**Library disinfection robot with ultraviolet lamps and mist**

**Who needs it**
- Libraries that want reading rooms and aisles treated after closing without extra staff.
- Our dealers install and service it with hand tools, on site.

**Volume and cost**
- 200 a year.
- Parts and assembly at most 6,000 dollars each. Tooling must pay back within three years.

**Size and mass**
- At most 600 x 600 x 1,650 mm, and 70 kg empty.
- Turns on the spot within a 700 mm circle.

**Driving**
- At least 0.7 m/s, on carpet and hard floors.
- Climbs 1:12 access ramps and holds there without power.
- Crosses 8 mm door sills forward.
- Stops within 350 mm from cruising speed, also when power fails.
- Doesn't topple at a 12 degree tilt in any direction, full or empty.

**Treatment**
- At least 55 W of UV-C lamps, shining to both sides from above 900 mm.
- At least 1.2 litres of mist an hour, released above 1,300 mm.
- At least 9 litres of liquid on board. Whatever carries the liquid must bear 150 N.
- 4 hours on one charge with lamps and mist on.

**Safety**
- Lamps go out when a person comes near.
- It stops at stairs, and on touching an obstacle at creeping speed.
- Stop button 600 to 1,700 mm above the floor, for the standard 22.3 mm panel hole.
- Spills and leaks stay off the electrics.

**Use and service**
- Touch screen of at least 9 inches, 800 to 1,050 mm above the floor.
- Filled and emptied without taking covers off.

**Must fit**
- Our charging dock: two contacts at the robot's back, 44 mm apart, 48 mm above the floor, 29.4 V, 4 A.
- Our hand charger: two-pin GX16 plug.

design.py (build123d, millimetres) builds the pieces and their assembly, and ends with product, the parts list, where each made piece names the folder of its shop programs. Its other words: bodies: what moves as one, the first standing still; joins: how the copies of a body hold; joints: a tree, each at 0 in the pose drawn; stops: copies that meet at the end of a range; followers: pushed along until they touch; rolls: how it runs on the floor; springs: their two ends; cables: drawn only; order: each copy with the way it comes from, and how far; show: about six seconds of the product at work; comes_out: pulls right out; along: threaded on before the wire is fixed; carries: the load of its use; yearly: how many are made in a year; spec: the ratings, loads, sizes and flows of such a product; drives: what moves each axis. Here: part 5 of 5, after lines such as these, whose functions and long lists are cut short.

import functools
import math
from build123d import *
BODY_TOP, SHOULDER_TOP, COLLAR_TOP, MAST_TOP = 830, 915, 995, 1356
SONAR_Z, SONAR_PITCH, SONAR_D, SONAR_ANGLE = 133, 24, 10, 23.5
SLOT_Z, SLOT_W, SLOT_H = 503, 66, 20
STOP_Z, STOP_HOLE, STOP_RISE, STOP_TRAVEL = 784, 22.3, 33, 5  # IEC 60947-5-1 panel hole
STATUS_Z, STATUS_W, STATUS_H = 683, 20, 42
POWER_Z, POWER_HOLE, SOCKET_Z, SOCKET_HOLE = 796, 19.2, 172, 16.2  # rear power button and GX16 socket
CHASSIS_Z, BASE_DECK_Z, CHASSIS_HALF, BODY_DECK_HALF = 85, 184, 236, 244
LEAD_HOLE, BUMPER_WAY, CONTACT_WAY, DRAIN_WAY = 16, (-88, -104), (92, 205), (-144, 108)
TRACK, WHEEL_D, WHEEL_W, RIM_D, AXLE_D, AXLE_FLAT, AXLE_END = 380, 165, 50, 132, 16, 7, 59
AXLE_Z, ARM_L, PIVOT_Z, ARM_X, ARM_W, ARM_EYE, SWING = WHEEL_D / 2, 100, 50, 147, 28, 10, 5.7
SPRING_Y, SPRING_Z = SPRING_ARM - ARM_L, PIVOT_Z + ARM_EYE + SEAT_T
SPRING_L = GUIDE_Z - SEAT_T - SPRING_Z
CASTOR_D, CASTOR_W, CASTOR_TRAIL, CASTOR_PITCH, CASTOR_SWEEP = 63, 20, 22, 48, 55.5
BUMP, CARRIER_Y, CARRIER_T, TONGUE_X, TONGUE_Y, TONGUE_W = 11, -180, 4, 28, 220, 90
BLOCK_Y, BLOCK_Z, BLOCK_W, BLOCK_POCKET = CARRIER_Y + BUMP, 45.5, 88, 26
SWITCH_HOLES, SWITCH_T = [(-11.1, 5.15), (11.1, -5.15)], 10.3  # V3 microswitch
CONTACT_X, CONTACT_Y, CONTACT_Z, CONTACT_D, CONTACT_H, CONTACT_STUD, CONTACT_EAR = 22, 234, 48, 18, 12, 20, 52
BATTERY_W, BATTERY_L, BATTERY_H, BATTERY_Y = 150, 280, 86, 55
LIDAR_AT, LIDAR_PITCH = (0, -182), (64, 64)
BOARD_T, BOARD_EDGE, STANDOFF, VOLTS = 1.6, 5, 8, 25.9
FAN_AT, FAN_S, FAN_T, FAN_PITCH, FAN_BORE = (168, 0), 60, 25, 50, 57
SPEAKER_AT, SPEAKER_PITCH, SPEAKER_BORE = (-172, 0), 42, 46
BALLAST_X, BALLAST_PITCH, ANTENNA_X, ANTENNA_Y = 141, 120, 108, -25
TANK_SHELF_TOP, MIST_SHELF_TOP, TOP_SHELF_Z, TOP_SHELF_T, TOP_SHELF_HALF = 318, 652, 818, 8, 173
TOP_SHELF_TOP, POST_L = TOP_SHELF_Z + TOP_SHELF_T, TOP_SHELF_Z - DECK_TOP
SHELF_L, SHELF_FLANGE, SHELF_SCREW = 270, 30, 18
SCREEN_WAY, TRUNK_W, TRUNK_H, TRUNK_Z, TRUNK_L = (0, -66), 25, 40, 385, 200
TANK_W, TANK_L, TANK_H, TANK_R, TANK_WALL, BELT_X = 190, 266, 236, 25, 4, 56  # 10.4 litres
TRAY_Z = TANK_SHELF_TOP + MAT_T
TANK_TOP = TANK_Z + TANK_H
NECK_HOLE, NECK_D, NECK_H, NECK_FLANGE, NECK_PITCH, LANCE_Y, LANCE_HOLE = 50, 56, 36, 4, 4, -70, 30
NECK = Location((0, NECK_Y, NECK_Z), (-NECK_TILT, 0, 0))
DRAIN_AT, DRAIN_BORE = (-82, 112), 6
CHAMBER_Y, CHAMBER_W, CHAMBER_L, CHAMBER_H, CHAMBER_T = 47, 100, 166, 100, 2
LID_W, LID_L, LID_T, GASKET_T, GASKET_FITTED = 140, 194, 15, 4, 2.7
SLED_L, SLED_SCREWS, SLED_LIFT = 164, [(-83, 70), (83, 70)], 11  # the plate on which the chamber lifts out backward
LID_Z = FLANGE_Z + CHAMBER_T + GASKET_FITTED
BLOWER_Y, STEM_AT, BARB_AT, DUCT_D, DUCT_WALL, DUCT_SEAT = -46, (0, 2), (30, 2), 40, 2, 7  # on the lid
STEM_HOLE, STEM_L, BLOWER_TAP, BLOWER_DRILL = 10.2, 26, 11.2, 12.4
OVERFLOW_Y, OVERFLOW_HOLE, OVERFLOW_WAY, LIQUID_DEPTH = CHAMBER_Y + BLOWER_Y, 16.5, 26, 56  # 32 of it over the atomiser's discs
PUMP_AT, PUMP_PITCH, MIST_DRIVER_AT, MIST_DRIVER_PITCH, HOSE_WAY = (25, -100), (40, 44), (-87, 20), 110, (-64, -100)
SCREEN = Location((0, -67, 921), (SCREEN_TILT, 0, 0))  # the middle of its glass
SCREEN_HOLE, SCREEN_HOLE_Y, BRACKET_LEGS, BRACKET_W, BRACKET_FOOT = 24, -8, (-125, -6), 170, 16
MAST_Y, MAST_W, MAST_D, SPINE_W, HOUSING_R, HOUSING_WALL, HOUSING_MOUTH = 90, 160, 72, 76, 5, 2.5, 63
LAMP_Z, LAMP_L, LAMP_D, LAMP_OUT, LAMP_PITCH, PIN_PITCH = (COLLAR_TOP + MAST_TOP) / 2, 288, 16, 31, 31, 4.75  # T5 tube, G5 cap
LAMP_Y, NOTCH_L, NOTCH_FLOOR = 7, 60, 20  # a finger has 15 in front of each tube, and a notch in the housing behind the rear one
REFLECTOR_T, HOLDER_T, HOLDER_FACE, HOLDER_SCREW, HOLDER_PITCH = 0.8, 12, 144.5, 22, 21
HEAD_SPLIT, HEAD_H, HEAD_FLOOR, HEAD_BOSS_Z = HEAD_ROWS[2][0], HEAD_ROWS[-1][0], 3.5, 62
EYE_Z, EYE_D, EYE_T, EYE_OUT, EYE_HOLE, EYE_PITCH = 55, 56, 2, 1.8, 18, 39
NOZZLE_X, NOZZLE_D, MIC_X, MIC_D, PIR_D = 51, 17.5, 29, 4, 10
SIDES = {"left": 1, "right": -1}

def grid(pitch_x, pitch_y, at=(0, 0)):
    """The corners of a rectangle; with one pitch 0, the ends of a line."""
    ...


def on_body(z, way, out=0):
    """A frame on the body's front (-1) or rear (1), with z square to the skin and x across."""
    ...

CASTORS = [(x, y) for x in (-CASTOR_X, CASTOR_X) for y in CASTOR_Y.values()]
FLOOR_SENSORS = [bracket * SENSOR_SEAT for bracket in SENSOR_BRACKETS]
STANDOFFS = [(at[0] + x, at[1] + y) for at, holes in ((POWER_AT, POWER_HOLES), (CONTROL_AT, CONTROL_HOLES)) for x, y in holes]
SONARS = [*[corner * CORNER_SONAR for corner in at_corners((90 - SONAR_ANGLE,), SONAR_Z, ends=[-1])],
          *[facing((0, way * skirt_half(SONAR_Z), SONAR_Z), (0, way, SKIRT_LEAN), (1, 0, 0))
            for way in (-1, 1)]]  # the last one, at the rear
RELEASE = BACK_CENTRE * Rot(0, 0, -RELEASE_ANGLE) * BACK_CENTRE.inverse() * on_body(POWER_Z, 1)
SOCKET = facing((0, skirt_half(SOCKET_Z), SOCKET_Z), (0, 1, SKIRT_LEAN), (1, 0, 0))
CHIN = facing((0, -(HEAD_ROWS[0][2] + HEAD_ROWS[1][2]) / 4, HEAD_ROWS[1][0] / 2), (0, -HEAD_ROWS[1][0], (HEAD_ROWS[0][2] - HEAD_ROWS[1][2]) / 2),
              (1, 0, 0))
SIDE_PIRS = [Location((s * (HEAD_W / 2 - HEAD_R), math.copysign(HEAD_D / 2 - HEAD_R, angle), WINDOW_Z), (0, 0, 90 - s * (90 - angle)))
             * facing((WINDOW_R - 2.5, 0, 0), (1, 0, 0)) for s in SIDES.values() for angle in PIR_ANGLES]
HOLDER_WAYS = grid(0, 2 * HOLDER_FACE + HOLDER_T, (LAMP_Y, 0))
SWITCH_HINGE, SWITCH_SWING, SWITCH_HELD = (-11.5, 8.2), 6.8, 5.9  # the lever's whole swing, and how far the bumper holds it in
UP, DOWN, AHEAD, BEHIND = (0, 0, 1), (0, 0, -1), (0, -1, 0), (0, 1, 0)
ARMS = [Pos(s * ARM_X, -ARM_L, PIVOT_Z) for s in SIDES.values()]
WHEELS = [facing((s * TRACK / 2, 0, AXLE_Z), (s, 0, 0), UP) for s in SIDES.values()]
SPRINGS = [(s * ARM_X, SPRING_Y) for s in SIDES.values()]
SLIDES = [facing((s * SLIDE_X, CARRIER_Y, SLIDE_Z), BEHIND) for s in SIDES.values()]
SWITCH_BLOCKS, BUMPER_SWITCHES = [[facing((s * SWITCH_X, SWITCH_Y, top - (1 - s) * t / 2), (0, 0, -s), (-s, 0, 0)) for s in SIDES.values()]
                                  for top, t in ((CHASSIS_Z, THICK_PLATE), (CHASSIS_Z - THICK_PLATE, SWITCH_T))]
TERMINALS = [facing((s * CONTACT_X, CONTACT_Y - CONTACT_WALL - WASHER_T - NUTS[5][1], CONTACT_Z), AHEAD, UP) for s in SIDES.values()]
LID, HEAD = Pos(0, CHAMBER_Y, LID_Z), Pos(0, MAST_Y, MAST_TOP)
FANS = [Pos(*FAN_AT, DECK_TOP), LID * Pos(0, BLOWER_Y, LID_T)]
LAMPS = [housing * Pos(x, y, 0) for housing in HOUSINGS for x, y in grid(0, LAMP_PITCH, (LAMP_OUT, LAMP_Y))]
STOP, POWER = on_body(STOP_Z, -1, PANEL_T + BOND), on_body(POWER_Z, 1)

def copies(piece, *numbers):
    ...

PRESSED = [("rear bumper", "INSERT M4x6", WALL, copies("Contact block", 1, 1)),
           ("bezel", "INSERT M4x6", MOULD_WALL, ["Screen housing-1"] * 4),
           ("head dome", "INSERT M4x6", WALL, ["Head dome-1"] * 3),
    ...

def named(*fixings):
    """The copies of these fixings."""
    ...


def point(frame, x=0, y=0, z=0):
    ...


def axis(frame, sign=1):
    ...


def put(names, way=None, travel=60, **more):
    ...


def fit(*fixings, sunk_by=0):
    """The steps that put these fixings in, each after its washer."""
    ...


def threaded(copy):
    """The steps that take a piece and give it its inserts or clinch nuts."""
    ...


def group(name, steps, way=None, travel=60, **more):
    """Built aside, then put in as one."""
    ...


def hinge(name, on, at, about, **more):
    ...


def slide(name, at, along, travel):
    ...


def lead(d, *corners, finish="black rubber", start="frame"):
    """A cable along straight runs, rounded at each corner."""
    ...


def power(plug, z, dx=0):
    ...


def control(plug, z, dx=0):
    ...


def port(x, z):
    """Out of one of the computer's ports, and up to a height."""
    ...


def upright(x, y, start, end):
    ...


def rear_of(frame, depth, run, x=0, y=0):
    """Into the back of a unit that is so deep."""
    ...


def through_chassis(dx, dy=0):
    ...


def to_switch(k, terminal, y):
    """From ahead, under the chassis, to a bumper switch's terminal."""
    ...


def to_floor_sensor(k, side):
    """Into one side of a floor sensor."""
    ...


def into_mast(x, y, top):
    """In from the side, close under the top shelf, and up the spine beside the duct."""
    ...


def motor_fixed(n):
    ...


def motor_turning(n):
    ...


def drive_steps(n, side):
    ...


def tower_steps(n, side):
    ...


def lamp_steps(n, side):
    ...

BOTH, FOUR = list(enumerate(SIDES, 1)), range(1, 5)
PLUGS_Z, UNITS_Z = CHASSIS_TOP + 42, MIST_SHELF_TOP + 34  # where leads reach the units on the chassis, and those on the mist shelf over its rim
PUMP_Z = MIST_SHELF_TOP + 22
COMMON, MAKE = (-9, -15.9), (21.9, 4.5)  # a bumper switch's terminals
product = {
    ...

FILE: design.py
    "bodies": {
        "frame": ["Chassis plate-1"],
        **{f"{side} arm": [f"Swing arm-{n}", f"Axle cap-{n}", f"Spring seat-{n}", *copies("Pivot bush", 2 * n - 1, 2 * n), *motor_fixed(n),
                           *named(f"{side} axle cap", f"{side} seat")] for n, side in BOTH},
        **{f"{side} wheel": motor_turning(n) for n, side in BOTH},
        **{f"castor swivel {n}": [f"Castor fork-{n}"] for n in FOUR},
        **{f"castor wheel {n}": [f"Castor wheel-{n}"] for n in FOUR},
        "bumper": ["Front bumper-1", "Bumper carrier-1", *copies("Slide screw", 1, 2), *named("slide nuts", "front bumper")],
        **{f"switch lever {n}": [f"Bumper switch lever-{n}"] for n in (1, 2)},
        "stop button": ["Stop button head-1"], "power button": ["Power button-1"], "release button": ["Release button-1"],
        "filler cap": ["Filler cap-1"], "cooling fan": ["Fan rotor-1"], "mist fan": ["Fan rotor-2"],
    },
    "joins": [
        # Clinch nuts are pressed cold; the knurled inserts are melted in
        *[[part, holder, "press"] for fixing, _, _, holders in PRESSED for part, holder in zip(named(f"{fixing} threads"), holders)],
        *[[f"Pivot bush-{n}", f"Swing arm-{(n + 1) // 2}", "press"] for n in FOUR],
        *[[f"Cable sleeve-{n}", "Mast spine-1", "press"] for n in FOUR], ["Lance bung-1", "Tank-1", "press"],
        *[["Duct coupling-1", pipe, "press"] for pipe in ("Duct stub-1", "Mist duct-1")],
        *[[grommet, "Mist manifold-1", "press"] for grommet in copies("Nozzle grommet", 1, 2)],
        *[[dowel, holder, "press"] for fixing, holder in (("left", "Pivot block-1"), ("right", "Pivot block-2"), ("skirt", "Chassis plate-1"),
                                                          ("post", "Body deck-1")) for dowel in named(f"{fixing} dowels")],
        # Acrylic adhesive
        *[[part, "Front skirt-1", "glue"] for part in [*copies("Skirt lug", *FOUR), *copies("Skirt lap", 1, 2), *copies("Sonar", 1, 2, 3), "Band-1"]],
        *[[part, "Rear skirt-1", "glue"] for part in ("Band-2", "Sonar-4")],
        *[[part, "Front shell-1", "glue"] for piece in ("Front foot lug", "Front lug", "Body lap") for part in copies(piece, 1, 2)],
        *[[part, "Head base-1", "glue"] for part in ("Presence sensor-1", "Microphone-1", "Microphone-2")],
        *[[part, "Head dome-1", "glue"] for part in copies("Presence sensor", 2, 3, 4, 5)],
        *[[window, "Head dome-1", "snap"] for window in copies("Sensor window", 1, 2)],
        *[[lap, "Rear bumper-1", "glue"] for lap in copies("Bumper lap", 1, 2)],
        ["Mist manifold-1", "Mist duct-1", "glue"], ["Duct stub-1", "Chamber lid-1", "glue"],
        # These are held by double-sided tape or their own adhesive backing, and peel off
        ["Touch screen-1", "Screen bezel-1", "glue"], ["Eye window-1", "Head dome-1", "glue"], ["Tank mat-1", "Tank shelf-1", "glue"],
        ["Dark panel-1", "Front shell-1", "glue"], ["Status lamp-1", "Front shell-1", "glue"],
        ["Battery pad-1", "Battery strap-1", "glue"], ["Battery pad-2", "Battery retainer-1", "glue"],
        *[[f"Cable trunking-{n}", f"Frame post-{n}", "glue"] for n in FOUR],
        ["Filler neck-1", "Tank-1", "weld"], ["Outlet boss-1", "Tank-1", "weld"], ["Drain spigot-1", "Drip tray-1", "weld"],  # spin-welded
        ["Filler pocket-1", "Filler neck-1", "weld"],  # with hot air, all round
        # The straps are drawn tight by cam buckles, not knotted
        *[[f"Tank strap-{n}", part, "tie"] for n in (1, 2) for part in ("Tank-1", "Drip tray-1", "Tank shelf-1")],
        ["Tank cushion-1", "Drip tray-1", "rests"],
        # Each lamp's pins are turned a quarter into sprung contacts
        *[[f"UV lamp-{n}", holder, "snap"] for n in FOUR for holder in copies("Lamp holder", *((1, 2) if n <= 2 else (3, 4)))],
    ],
    "joints": [
        *[hinge(f"{side} arm", "frame", point(ARMS[n - 1]), (1, 0, 0), range=[-SWING, SWING])
          for n, side in BOTH],  # 10 mm up over a sill, 10 mm down into a dip
        *[hinge(f"{side} wheel", f"{side} arm", point(WHEELS[n - 1]), (1, 0, 0)) for n, side in BOTH],
        *[hinge(f"castor swivel {n}", "frame", (x, y, CHASSIS_Z - 8), UP) for n, (x, y) in enumerate(CASTORS, 1)],
        *[hinge(f"castor wheel {n}", f"castor swivel {n}", (x, y + CASTOR_TRAIL, CASTOR_D / 2), (1, 0, 0)) for n, (x, y) in enumerate(CASTORS, 1)],
        slide("bumper", point(SLIDES[0]), BEHIND, BUMP),
        *[hinge(f"switch lever {n}", "frame", point(at, *SWITCH_HINGE, SWITCH_T / 2), axis(at, -1), range=[-SWITCH_HELD, SWITCH_SWING - SWITCH_HELD])
          for n, at in enumerate(BUMPER_SWITCHES, 1)],
        slide("stop button", point(STOP), axis(STOP, -1), STOP_TRAVEL),  # it latches in, and a twist lets it out
        slide("power button", point(POWER), axis(POWER, -1), 2.5), slide("release button", point(RELEASE), axis(RELEASE, -1), 2.5),
        {"name": "filler cap", "type": "screw", "on": "frame", "moves": "filler cap", "at": point(NECK), "axis": axis(NECK), "pitch": NECK_PITCH,
         "range": [0, 1440], "comes_out": True},
        hinge("cooling fan", "frame", point(FANS[0]), UP), hinge("mist fan", "frame", point(FANS[1]), UP),
    ],
    "drives": [
        *[{"joint": f"{side} wheel", "by": [f"Hub motor stator-{n}", f"Hub motor magnets-{n}"], "rated": 5, "peak": 14, "speed": 560, "brake": True}
          for n, side in BOTH],  # 0.8 m/s, reached at 0.8 m/s2; 0.1 m/s near an obstacle and in reverse. The peak is for sills
        *[{"joint": fan, "by": [f"Fan frame-{n}", f"Fan rotor-{n}"], "rated": 0.003, "peak": 0.005, "speed": 40800}
          for n, fan in enumerate(("cooling fan", "mist fan"), 1)],
    ],
    "stops": [
        *[{"joint": f"{side} arm", "at": SWING, "between": [f"Spring seat-{n}", f"Bump stop-{n}"]} for n, side in BOTH],
        *[{"joint": f"{side} arm", "at": -SWING, "between": [f"Swing arm-{n}", f"Droop screw-{n}"]} for n, side in BOTH],
        {"joint": "bumper", "at": 0, "between": ["Slide screw-1", "Bumper guide-1"]},
        {"joint": "bumper", "at": BUMP, "between": ["Bumper carrier-1", "Bumper guide-1"]},
    ],
    "followers": [{"joint": f"switch lever {n}", "between": [f"Bumper switch lever-{n}", f"Slide screw-{n}"], "toward": -1} for n in (1, 2)],
    "springs": [
        *[{"copy": f"Wheel spring-{n}", "from": [f"{side} arm", [*SPRINGS[n - 1], SPRING_Z]],
           "to": ["frame", [*SPRINGS[n - 1], SPRING_Z + SPRING_L]]} for n, side in BOTH],
        *[{"copy": f"Bumper spring-{n}", "from": ["bumper", point(at)], "to": ["frame", point(at, z=BUMP + BLOCK_POCKET)]}
          for n, at in enumerate(SLIDES, 1)],
    ],
    "rolls": {"along": AHEAD, "wheels": [[f"{side} wheel", f"Drive tyre-{n}"] for n, side in BOTH] + [[f"castor wheel {n}", f"Castor wheel-{n}"]
                                                                                                      for n in FOUR]},
    # Rails, all from the battery (25.9 V, 21 to 29.4 V, 40 A) through the power board:
    #   drives, 25.9 V, 12 A rated and 20 A peak: fuse F1 and relay K1, to the motor driver, which feeds both brakes, 24 V, 2 x 0.5 A to lift
    #     and a quarter of that to hold. It is precharged only during a restart, through resettable fuse F5, relay K6 and a resistor
    #   lamps and mist, 25.9 V, 5.5 A: fuse F2, then relays K5 and K2 in series to both ballasts, and relay K3 to the atomiser driver
    #   logic, 25.9 V, 2.5 A: fuse F3 and the power button, to the converters. The release button takes 1 A from F3 to lift the brakes while held
    #   12 V, 3 x 3 A: computer; screen and relay coils; pump (behind a resettable fuse), both fans and K5's coil
    #   5 V, 1 A, made on the control board: controller, sensors and status lamp
    #   charging, 29.4 V, 4 A: contacts and socket, each through a diode of its own, then fuse F4; the controller senses either, and stays put
    # The stop button's first contact drops latch K4, and with it K1 to K3, K6, and K7, which passes the motor driver's enable. Its second feeds
    # that enable, the precharge, and the converter for pump, fans and K5. Either puts the lamps out and lets the brakes close: 97 N stops 74 kg
    # from 0.8 m/s in 0.25 m, and holds it on 7 degrees without power. Twisting the button out neither powers nor enables the drives: K4 is set
    # again from the screen, once the controller has seen both contacts open and the switched rails dead.
    # The five presence sensors lie in series in the line that holds K5: a person, a dead sensor or a loose plug drops it, and the controller,
    # which reads that line, drops K2. Before each job it closes each relay alone and reads the rail behind it, so a welded one is found.
    # Each hub motor's phases, brake, Hall sensors and encoder share one lead to the motor driver, which takes CAN and enable from the control board.
    # Sonars, floor sensors, bumper switches, level sender (it sounds a warning at full), level probe, presence sensors, pump and fans go to the
    # control board; lidar, cameras, sound and antennas to the computer. Sockets take the same plug only where their pins are the same.
    "cables": [
        # Battery, motor driver and hub motors
        lead(7, *power("battery", 296), *upright(114, 154, 296, PLUGS_Z), (BATTERY_W / 2 + 6, 154, PLUGS_Z), finish="red rubber"),
        lead(6, *power("drives", 278), *upright(110, 143, 278, 154), (100, 96, 154), (100, -174, 154), *upright(50, -174, 158, PLUGS_Z),
             finish="red rubber"),
        *[lead(6, (s * TRACK / 2, 0, AXLE_Z), (s * 100, 0, AXLE_Z), (s * 94, 0, 134), (s * 90, -130, 166), *upright(s * 50, -130, 166, PLUGS_Z),
               start=f"{side} arm") for side, s in SIDES.items()],
        # Charging contacts and socket
        *[lead(3, *power("charge", 270 + 2 * s, 2 * s), *upright(100, 147 + 2 * s, 270 + 2 * s, 114 + 2 * s),
               *upright(CONTACT_WAY[0], CONTACT_WAY[1] + 2 * s, 114 + 2 * s, 72), (78, 182 + 2 * s, 73), (s * CONTACT_X, 184 + 2 * s, 74),
               point(at, 28, 0, 2.2), point(at, 17, 0, 2.2), finish=colour)
          for s, at, colour in zip((1, -1), TERMINALS, ("red rubber", "black rubber"))],
        lead(4, *power("charge", 304, -6), *upright(105, 158, 304, 160), (105, 208, 160), *rear_of(SOCKET, 12, 28)),
        # CAN and sonars
        lead(4, *control("CAN", 276), (-60, 60, 276), *upright(-108, 143, 276, 148), (-106, -174, 148), *upright(-50, -174, 158, PLUGS_Z),
             finish="blue rubber"),
        lead(3, *control("front sonar", 282), (-60, 80, 282), *upright(-102, 152, 282, 168), (-110, -172, 168), *rear_of(SONARS[0], 15, 22, y=12)),
        lead(3, *rear_of(SONARS[0], 15, 14, y=-4)[::-1], *rear_of(SONARS[2], 15, 22, -4, 6)),
        lead(3, *rear_of(SONARS[2], 15, 22, 4, 6)[::-1], *rear_of(SONARS[1], 15, 14, y=-4)),
        lead(3, *control("rear sonar", 286), (-56, 84, 286), *upright(-106, 158, 286, SONAR_Z), (-106, 214, SONAR_Z), *rear_of(SONARS[3], 15, 20)),
        # The bumper switches' make contacts, in series: a knock, a loose switch or a broken wire opens the loop
        *[lead(1.5, *start, *through_chassis(2, dy), (-70 + dy, -130, 70), (-70 + dy, -228 + dy, 70), *to_switch(k, COMMON, -228 + dy))
          for k, dy, start in ((0, -1, [*control("bumper", 272), (-70, 56, 272), *upright(-114, 152, 272, 138), (-113, -70, 138)]),
                               (1, 2, [*control("bumper", 261, 2), (-72, 50, 261), *upright(-115, 147, 261, 134), (-109, -70, 134)]))],
        lead(1.5, *[point(at, *MAKE, SWITCH_T / 2) for at in BUMPER_SWITCHES]),
        # The floor sensors, in a chain round the body deck
        lead(3, *control("floor", 262), (92, 44, 262), (140, 60, 250), (140, 165, 250), *to_floor_sensor(3, -1)),
        lead(3, *to_floor_sensor(3, 1)[::-1], *to_floor_sensor(1, -1)),
        lead(3, *to_floor_sensor(1, 1)[::-1], (-131, 120, 246), (-133, -120, 246), *to_floor_sensor(0, -1)),
        lead(3, *to_floor_sensor(0, 1)[::-1], *to_floor_sensor(2, -1)),
        # On the body deck: lidar, computer, boards, speaker and fan
        lead(4, *port(-60, 0)[:2], *upright(-76, -38, 250, 198), (-40, -100, 198), (0, -120, 198), (0, LIDAR_AT[1] + 37, 198), finish="grey rubber"),
        lead(4, *power("computer", 300), *port(-40, 300)[::-1], finish="red rubber"),
        lead(4, *power("link", 266), *control("link", 266)[::-1], finish="grey rubber"),
        lead(3, *control("host", 290), *port(-20, 290)[::-1], finish="grey rubber"),
        lead(3, *port(0, 294), (-80, -10, 280), (-130, 0, 260), (SPEAKER_AT[0] + 20, 0, 260)),

        lead(3, *control("fan", 268), (110, 0, 268), (122, 0, 246), (FAN_AT[0] - FAN_S / 2, 0, 246)),
        # Up the frame, in the trunking: ballasts, atomiser, stop button and power button; the depth camera's lead rises beside the tray
        lead(4, *port(20, 300), (60, -150, 300), *upright(116, -146, 300, 345), (116, -120, 400), (116, -120, 462), (80, -168, 462),
             *upright(20, -168, 462, SLOT_Z - 12.5), finish="grey rubber"),
        *[lead(4, *power("lamps", 283, 2 * s), *upright(s * 120, 58, 283, 740), *upright(s * 128, 40, 766, TOP_SHELF_Z - 28),
               finish="red rubber") for s in SIDES.values()],
        lead(4, *power("mist", 264), *upright(-120, 50, 264, UNITS_Z), (-120, 22, UNITS_Z), (MIST_DRIVER_AT[0] - 13, 22, UNITS_Z),
             finish="red rubber"),
        lead(4, *upright(MIST_DRIVER_AT[0], 56, MIST_SHELF_TOP + 42, 802), *upright(0, CHAMBER_Y + STEM_AT[1], 802, LID_Z + STEM_L)),
        lead(4, *power("stop", 274), (0, 54, 274), *upright(112, -68, 274, STOP_Z), (40, -100, STOP_Z), *rear_of(STOP, 47, 26, 5),
             finish="yellow rubber"),
        lead(3, *power("button", 279), *upright(-112, 44, 279, 750), (-97, 62, 772), (-97, 153, POWER_Z), point(POWER, -8.5, 0, -28)),
        lead(3, point(POWER, 8.5, 0, -28), point(RELEASE, -8.5, 0, -28)),
        # Level sender, status lamp, level probe, pump and blower
        lead(3, *control("level", 277, -2), *upright(-112, -68, 277, 612), (-60, -56, 604), *upright(-14, LANCE_Y, 598, TANK_TOP + 8)),
        lead(3, *control("status", 281), *upright(-118, -68, 281, 720), (-90, -62, 720), (-88, -148, STATUS_Z),
             *rear_of(on_body(STATUS_Z, -1), 12, 24)),
        lead(3, *control("level", 273, 2), *upright(-121, -55, 273, UNITS_Z), (-121, -10, UNITS_Z), (MIST_DRIVER_AT[0] - 13, -10, UNITS_Z)),
        lead(3, *control("pump", 279), *upright(119, -52, 279, UNITS_Z), (88, -52, UNITS_Z), (88, PUMP_AT[1], PUMP_Z),
             (PUMP_AT[0] + 40, PUMP_AT[1], PUMP_Z)),
        lead(3, *control("blower", 283), *upright(112, -60, 283, 797), (60, 0, 797), (FAN_S / 2, 0, 797)),
        # The screen's supply and Ethernet, and the antennas
        *[lead(4, *start, *upright(x, -62, 280 - dx, 780), (-90, -62, 796 - dx), *upright(dx, SCREEN_WAY[1], 796 - dx, 850),
               point(SCREEN, dx, SCREEN_HOLE_Y, -20), finish=colour)
          for start, x, dx, colour in ((power("screen", 284), -110, -4, "red rubber"), (port(40, 292), -116, 4, "blue rubber"))],
        *[lead(2, *port(60 + 3 * s, 308), (s * 86, -44, 308), (s * 92, -44, 280), *upright(s * 116, -44, 280, 770),
               *upright(s * ANTENNA_X, ANTENNA_Y, 795, TOP_SHELF_TOP - 10)) for s in SIDES.values()],
        # Up the mast: lamps, head camera, presence sensors and microphones
        *[lead(3, (s * (BALLAST_X - 19), y, 803), (s * 90, y, 808), (s * 70, MAST_Y + dy, 809), *into_mast(s * 25, dy, z - 20),
               (s * 23, MAST_Y + LAMP_Y, z), (s * (SPINE_W / 2 + HOUSING_WALL + REFLECTOR_T), MAST_Y + LAMP_Y, z), finish="white rubber")
          for s in SIDES.values() for y, dy, z in ((36, 0, LAMP_Z + HOLDER_WAYS[0][1]), (46, 12, LAMP_Z + HOLDER_WAYS[1][1]))],
        lead(4, *port(60, 292), (90, 20, 282), *upright(112, 68, 282, 796), *into_mast(25, -14, MAST_TOP + 14), point(HEAD, 44, -38, 30),
             point(HEAD, 44, -42, EYE_Z), point(HEAD, 14, -42, EYE_Z), finish="grey rubber"),
        *[lead(2, *control("head", 270, dx), *upright(-119 + dx, 68, 270, 786), (-90, 66, 809), *into_mast(-26 + dx, dy, MAST_TOP + 22), *way,
               *rear_of(HEAD * sensor, 7, 10))
          for dx, dy, way, sensor in ((0, -14, [], CHIN), (2, 18, [point(HEAD, 0, 32, 44)], SIDE_PIRS[1]), (-2, -8, [], SIDE_PIRS[3]))],
        *[lead(2, *rear_of(HEAD * SIDE_PIRS[k + 1], 7, 16, 2)[::-1], *rear_of(HEAD * SIDE_PIRS[k], 7, 22)) for k in (0, 2)],
        *[lead(1.5, *port(3 * s, 287), *upright(s * 109, 62, 287, 790), *into_mast(s * 21, -18, MAST_TOP + 22),
               *rear_of(HEAD * CHIN, 3.5, 12, s * MIC_X)) for s in SIDES.values()],
        lead(8, *upright(0, LANCE_Y, TANK_TOP + 20, TANK_TOP + 47), *upright(*HOSE_WAY, TANK_TOP + 47, PUMP_Z),
             (PUMP_AT[0] - 62, PUMP_AT[1], PUMP_Z), finish="clear"),
        lead(8, *upright(PUMP_AT[0] - 35, PUMP_AT[1], MIST_SHELF_TOP + 50, 794), (52, -50, 790), (66, 13, LID_Z + LID_T + 11),
             point(LID, BARB_AT[0] + 11.3, BARB_AT[1] - 11.3, LID_T + 11), finish="clear"),
        lead(11, (0, OVERFLOW_Y, MIST_SHELF_TOP - 8), (0, OVERFLOW_Y, TANK_TOP - TANK_WALL), finish="clear"),
        lead(10, *upright(*DRAIN_AT, TRAY_Z - 16, 282), *upright(*DRAIN_WAY, 270, CHASSIS_Z - 2), finish="clear"),
    ],
    "order": [
        # The base
        put("Chassis plate-1"), *fit("skirt dowels"), put(copies("Chassis grommet", 1, 2, 3), UP),
        *[put([f"Castor {part}-{n}" for part in ("plate", "fork", "wheel")], DOWN) for n in FOUR], *fit("castors"),
        put(copies("Pillar", *FOUR), UP), *fit("pillars"),
        *[step for n, side in BOTH for step in drive_steps(n, side) + fit(f"{side} pivot block")],
        put(copies("Droop screw", 1, 2), DOWN, 70), *fit("droop nuts"),
        put(copies("Switch block", 1, 2), DOWN), *fit("switch blocks"),
        *[put([f"Bumper switch-{n}", f"Bumper switch lever-{n}"], DOWN) for n in (1, 2)], *fit("bumper switches"),
        put("Tail hanger-1", DOWN), *fit("tail hanger"),
        *group("bumper slide", [put("Bumper guide-1"), put(copies("Slide screw", 1, 2), BEHIND, 80), put(copies("Bumper spring", 1, 2), AHEAD),
                                put("Bumper carrier-1", AHEAD, 240), *fit("slide nuts")], DOWN, 90),
        *fit("bumper guide", sunk_by=25), *fit("carrier tail"),
        *group("contacts", [*threaded("Contact block-1"), put(copies("Charging contact", 1, 2), BEHIND), *fit("contact nuts"),
                            put(copies("Ring terminal", 1, 2), AHEAD), *fit("terminal nuts")], DOWN, 90),
        *fit("contact block"), put(copies("Bumper hanger", 1, 2) + copies("Spacer", 1, 2), DOWN), *fit("bumper spacers"),
        *[step for n in range(5, 9) for step in group(f"skirt lug {n}", threaded(f"Skirt lug-{n}"), UP)], *fit("rear skirt lugs"),
        put(copies("Wheel spring", 1, 2), UP, 90), *[step for n, side in BOTH for step in tower_steps(n, side)], *fit("towers"),
        put("Motor driver-1", UP, 100), *fit("motor driver"), put("Battery tray-1", UP, 100),
        *group("strap", [put("Battery strap-1"), put("Battery pad-1", DOWN, 100)], UP, 100), *fit("battery strap"),
        put("Battery-1", BEHIND, 330),
        *group("retainer", [put("Battery retainer-1"), put("Battery pad-2", AHEAD)], BEHIND), *fit("battery retainer"),
        put("Base deck-1", UP), put(copies("Gap post", *FOUR), UP), put([*copies("Deck grommet", 1, 2), "Tank grommet-2"], UP),
        put("Lidar-1", UP), *fit("lidar"),
        # The frame, with electrics, tank and mist unit
        *group("frame", [put("Body deck-1"), *fit("post dowels"), put([*copies("Deck grommet", 3, 4, 5), "Tank grommet-3"], UP),
                         put(copies("Frame post", *FOUR), UP), *fit("post feet"), put(copies("Shell bracket", 1, 2), UP), *fit("foot brackets"),
                         *[step for n in (1, 2) for step in group(f"foot lug {n}", threaded(f"Foot lug-{n}"), UP)], *fit("foot lugs")], UP, 60),
        *fit("body deck"),
        *[step for n, at in enumerate(FLOOR_SENSORS, 1)
          for step in group(f"floor sensor {n}", [put(f"Sensor bracket-{n}"), put(f"Floor sensor-{n}", axis(at)), *fit(f"floor sensor {n}")], UP)],
        *fit("sensor brackets"),
        put(copies("Standoff", *range(1, len(STANDOFFS) + 1)), UP), put(["Power board-1", "Control board-1", "Computer-1", "Speaker-1"], UP, 600),
        put(["Fan frame-1", "Fan rotor-1"], UP),
        *fit("boards", "computer", "speaker", "fan"),
        *group("tank shelf", threaded("Tank shelf-1"), UP, 550), *fit("tank shelf"),
        put(copies("Hammer nut", *range(1, 9)), UP, POST_L), put(copies("Tank rail", 1, 2), UP, POST_L), *fit("tank rails"),
        *group("depth camera", [put("Camera bracket-1"), put("Depth camera-1", AHEAD), *fit("depth camera")], AHEAD, 100),
        *fit("camera bracket"),
        *[put(f"Cable trunking-{n}", path=[[0, -10 * way, 0], [60 * s, 0, 0]]) for n, (s, way) in enumerate(grid(2, 2), 1)],
        put("Tank mat-1", BEHIND, 300),
        *group("mist shelf", [*threaded("Mist shelf-1"), put(["Hose grommet-1", "Overflow sleeve-1"], UP),
                              put(["Pump-1", "Atomiser driver-1"], UP), *fit("mist units")], BEHIND, 320),
        *fit("mist shelf"),
        {"group": "filler", "steps": [put("Tank-1"), put("Outlet boss-1", BEHIND), put("Filler neck-1", axis(NECK)),
                                      put("Filler pocket-1", axis(NECK))]},
        *group("tank", [put("Drip tray-1"), put("Drain spigot-1", DOWN), put("Tray grommet-1", BEHIND), put("Tank cushion-1", UP),
                        put("@filler", UP), put("Drain coupling-1", BEHIND), put("Tank grommet-1", UP),
                        put(["Suction lance-1", "Lance bung-1"], UP, 250)], BEHIND, 400),
        put(copies("Tank strap", 1, 2), in_place="tied"),
        *group("top shelf", [put("Top shelf-1"), put("Shelf grommet-1", UP), put(copies("Lamp ballast", 1, 2) + copies("Shell bracket", 3, 4), DOWN),
                             *[step for n in (1, 2) for step in group(f"rear lug {n}", threaded(f"Rear lug-{n}"), DOWN)],
                             *fit("ballasts", "rear lugs", "top brackets"), put(copies("Antenna", 1, 2), UP)], UP, 60), *fit("top shelf"),
        {"group": "lid", "steps": [put("Chamber lid-1"), put("Atomiser seal-1", DOWN), put("Atomiser-1", DOWN), *fit("atomiser"),
                                   put(["Hose barb-1", "Duct stub-1"], UP), put(["Fan frame-2", "Fan rotor-2"], UP), *fit("blower")]},
        {"group": "chamber", "steps": [put("Mist chamber-1"), put(["Standpipe-1", "Standpipe seal-1"], UP, 130), put("Standpipe nut-1", DOWN)]},
        *group("mist unit", [put("Chamber plate-1"), put(copies("Chamber post", *range(1, 7)), UP), *fit("chamber posts"),
                             put("@chamber", UP, 140), put("Chamber gasket-1", UP), put("@lid", UP, 110), *fit("chamber lid")],
               path=[[0, 0, SLED_LIFT], [0, 320, 0]]),
        put(named("chamber plate"), path=[[0, 0, SHELF_FLANGE], [0, 120, 0]]), put("Duct coupling-1", UP),
        # Shoulder, screen, mast and head
        *group("screen bracket", threaded("Screen bracket-1"), UP, 60), *fit("screen bracket"),
        *group("spine", [put("Mast spine-1"), put("Mast foot-1", DOWN), *fit("spine")], UP, 100), *fit("mast foot"),
        put("Shoulder cover-1", UP, 540), put("Mast collar-1", UP, 480), *fit("collar"),
        put("Screen gasket-1", axis(SCREEN)), *group("screen housing", threaded("Screen housing-1"), axis(SCREEN)), *fit("screen housing"),
        put("Screen bezel-1", axis(SCREEN)), *fit("bezel"), put("Touch screen-1", axis(SCREEN)),
        *[step for n, side in BOTH for step in lamp_steps(n, side)],
        *group("head base", [put("Head base-1"), put(["Presence sensor-1", "Microphone-1", "Microphone-2"], axis(CHIN), 20)], UP, 40),
        *fit("head base"),
        put("Mist duct-1", UP, 640), put("Mist manifold-1", UP),
        *group("head dome", [*threaded("Head dome-1"), put("Head camera-1", path=[[0, 10, 0], [0, 0, -60]]),
                             *fit("head camera"), put("Eye window-1", AHEAD), put(copies("Nozzle grommet", 1, 2), UP),
                             *[put(f"Presence sensor-{n}", axis(at), 20) for n, at in enumerate(SIDE_PIRS, 2)],
                             *[put(f"Sensor window-{n}", (SIDES[side], 0, 0), 70) for n, side in BOTH]], UP, 100),
        *fit("head dome", sunk_by=HEAD_BOSS_Z),
        # The covers, and last the lamps. The tank is drained and rinsed from outside, through its coupling. Four screws free the rear shell:
        # fuses, boards and the front shell's screws are then open. With two more out, and its soft sleeve, hose and two plugs pulled, the mist
        # chamber lifts out backward to be descaled. Four screws free the rear skirt, for the battery. With the bumper and its carrier off,
        # the wheels come down on their arms
        *group("front shell", [put("Front shell-1"), *[step for lug in copies("Front lug", 1, 2) + copies("Front foot lug", 1, 2)
                                                       for step in group(lug.lower(), threaded(lug), BEHIND, 200)],
                               *[put(f"Body lap-{n}", (-SIDES[side], 0, 0), 20) for n, side in BOTH], put("Dark panel-1", AHEAD),
                               put("Status lamp-1", BEHIND, 200),
                               put(["Stop button body-1", "Stop button head-1"], axis(STOP)), put("Stop button nut-1", axis(STOP, -1)),
                               put("Stop button contacts-1", axis(STOP, -1))], AHEAD, 280),
        *fit("front shell"),
        *group("rear shell", [put("Rear shell-1"), put(["Power button body-1", "Power button-1"], axis(POWER)),
                              put("Power button nut-1", axis(POWER, -1)), put(["Release button body-1", "Release button-1"], axis(RELEASE)),
                              put("Release button nut-1", axis(RELEASE, -1))], BEHIND, 280),
        *fit("rear shell"),
        *group("front skirt", [put("Front skirt-1"), *[step for n in FOUR for step in group(f"skirt lug {n}", threaded(f"Skirt lug-{n}"), DOWN)],
                               *[put(f"Skirt lap-{n}", (-SIDES[side], 0, 0), 20) for n, side in BOTH],
                               *[put(f"Sonar-{n}", axis(SONARS[n - 1], -1), 30) for n in (1, 2, 3)], put("Band-1", UP)], AHEAD, 280),
        *fit("front skirt lugs"),
        *group("rear skirt", [put("Rear skirt-1"), put("Sonar-4", axis(SONARS[3], -1), 30), put("Charge socket-1", axis(SOCKET)),
                              put("Charge socket nut-1", axis(SOCKET, -1)), put("Band-2", UP)], BEHIND, 280),
        *fit("rear skirt"),
        put("Front bumper-1", DOWN, 70), *fit("front bumper", "front bumper ends"),
        *group("rear bumper", [put("Rear bumper-1"), *[put(f"Bumper lap-{n}", (-SIDES[side], 0, 0), 20) for n, side in BOTH]], BEHIND, 280),
        *fit("rear bumper", "rear bumper ends"),
        put("Filler cap-1", path=[axis(NECK, 20), [0, 60, 0]]),
        *[put(f"UV lamp-{n}", (1 if n <= 2 else -1, 0, 0), 40, turn={"at": point(at), "axis": UP, "angle": 90}) for n, at in enumerate(LAMPS, 1)],
    ],
    "show": [
        {"move": {"roll": 700, "cooling fan": 1440}, "seconds": 2},
        {"move": {"left arm": SWING, "right arm": SWING, "bumper": BUMP}, "seconds": 0.4},
        {"move": {"left arm": 0, "right arm": 0, "bumper": 0}, "seconds": 0.4},
        {"light": True, "move": {"mist fan": 1440}, "seconds": 1.2},
        {"move": {"roll": 620, **{f"castor swivel {n}": 180 for n in FOUR}}, "seconds": 0.7},
        {"move": {"roll": 0}, "seconds": 1.8},
    ],
    "carries": [{"on": ["Tank-1"], "newtons": 150}],
    "spec": {
        "size": [500, 518, 1460], "grams": 60000,
        # Cruising with lamps and mist on: lamps 75 W, atomiser 60, traction 25, computer 20, pump and fans 14, screen 8, sensors 8, brakes 6,
        # relay coils 5 and converters 9. With a tenth in reserve the pack gives that for 4.2 h
        "volts": VOLTS, "watts": 230, "run_hours": 4,
        "flows": [{"of": "air", "bar": 0.001, "in": point(LID, 0, BLOWER_Y, LID_T / 2), "out": point(HEAD, NOZZLE_X, 0, HEAD_H - 3), "bore": 12}],
    },
}
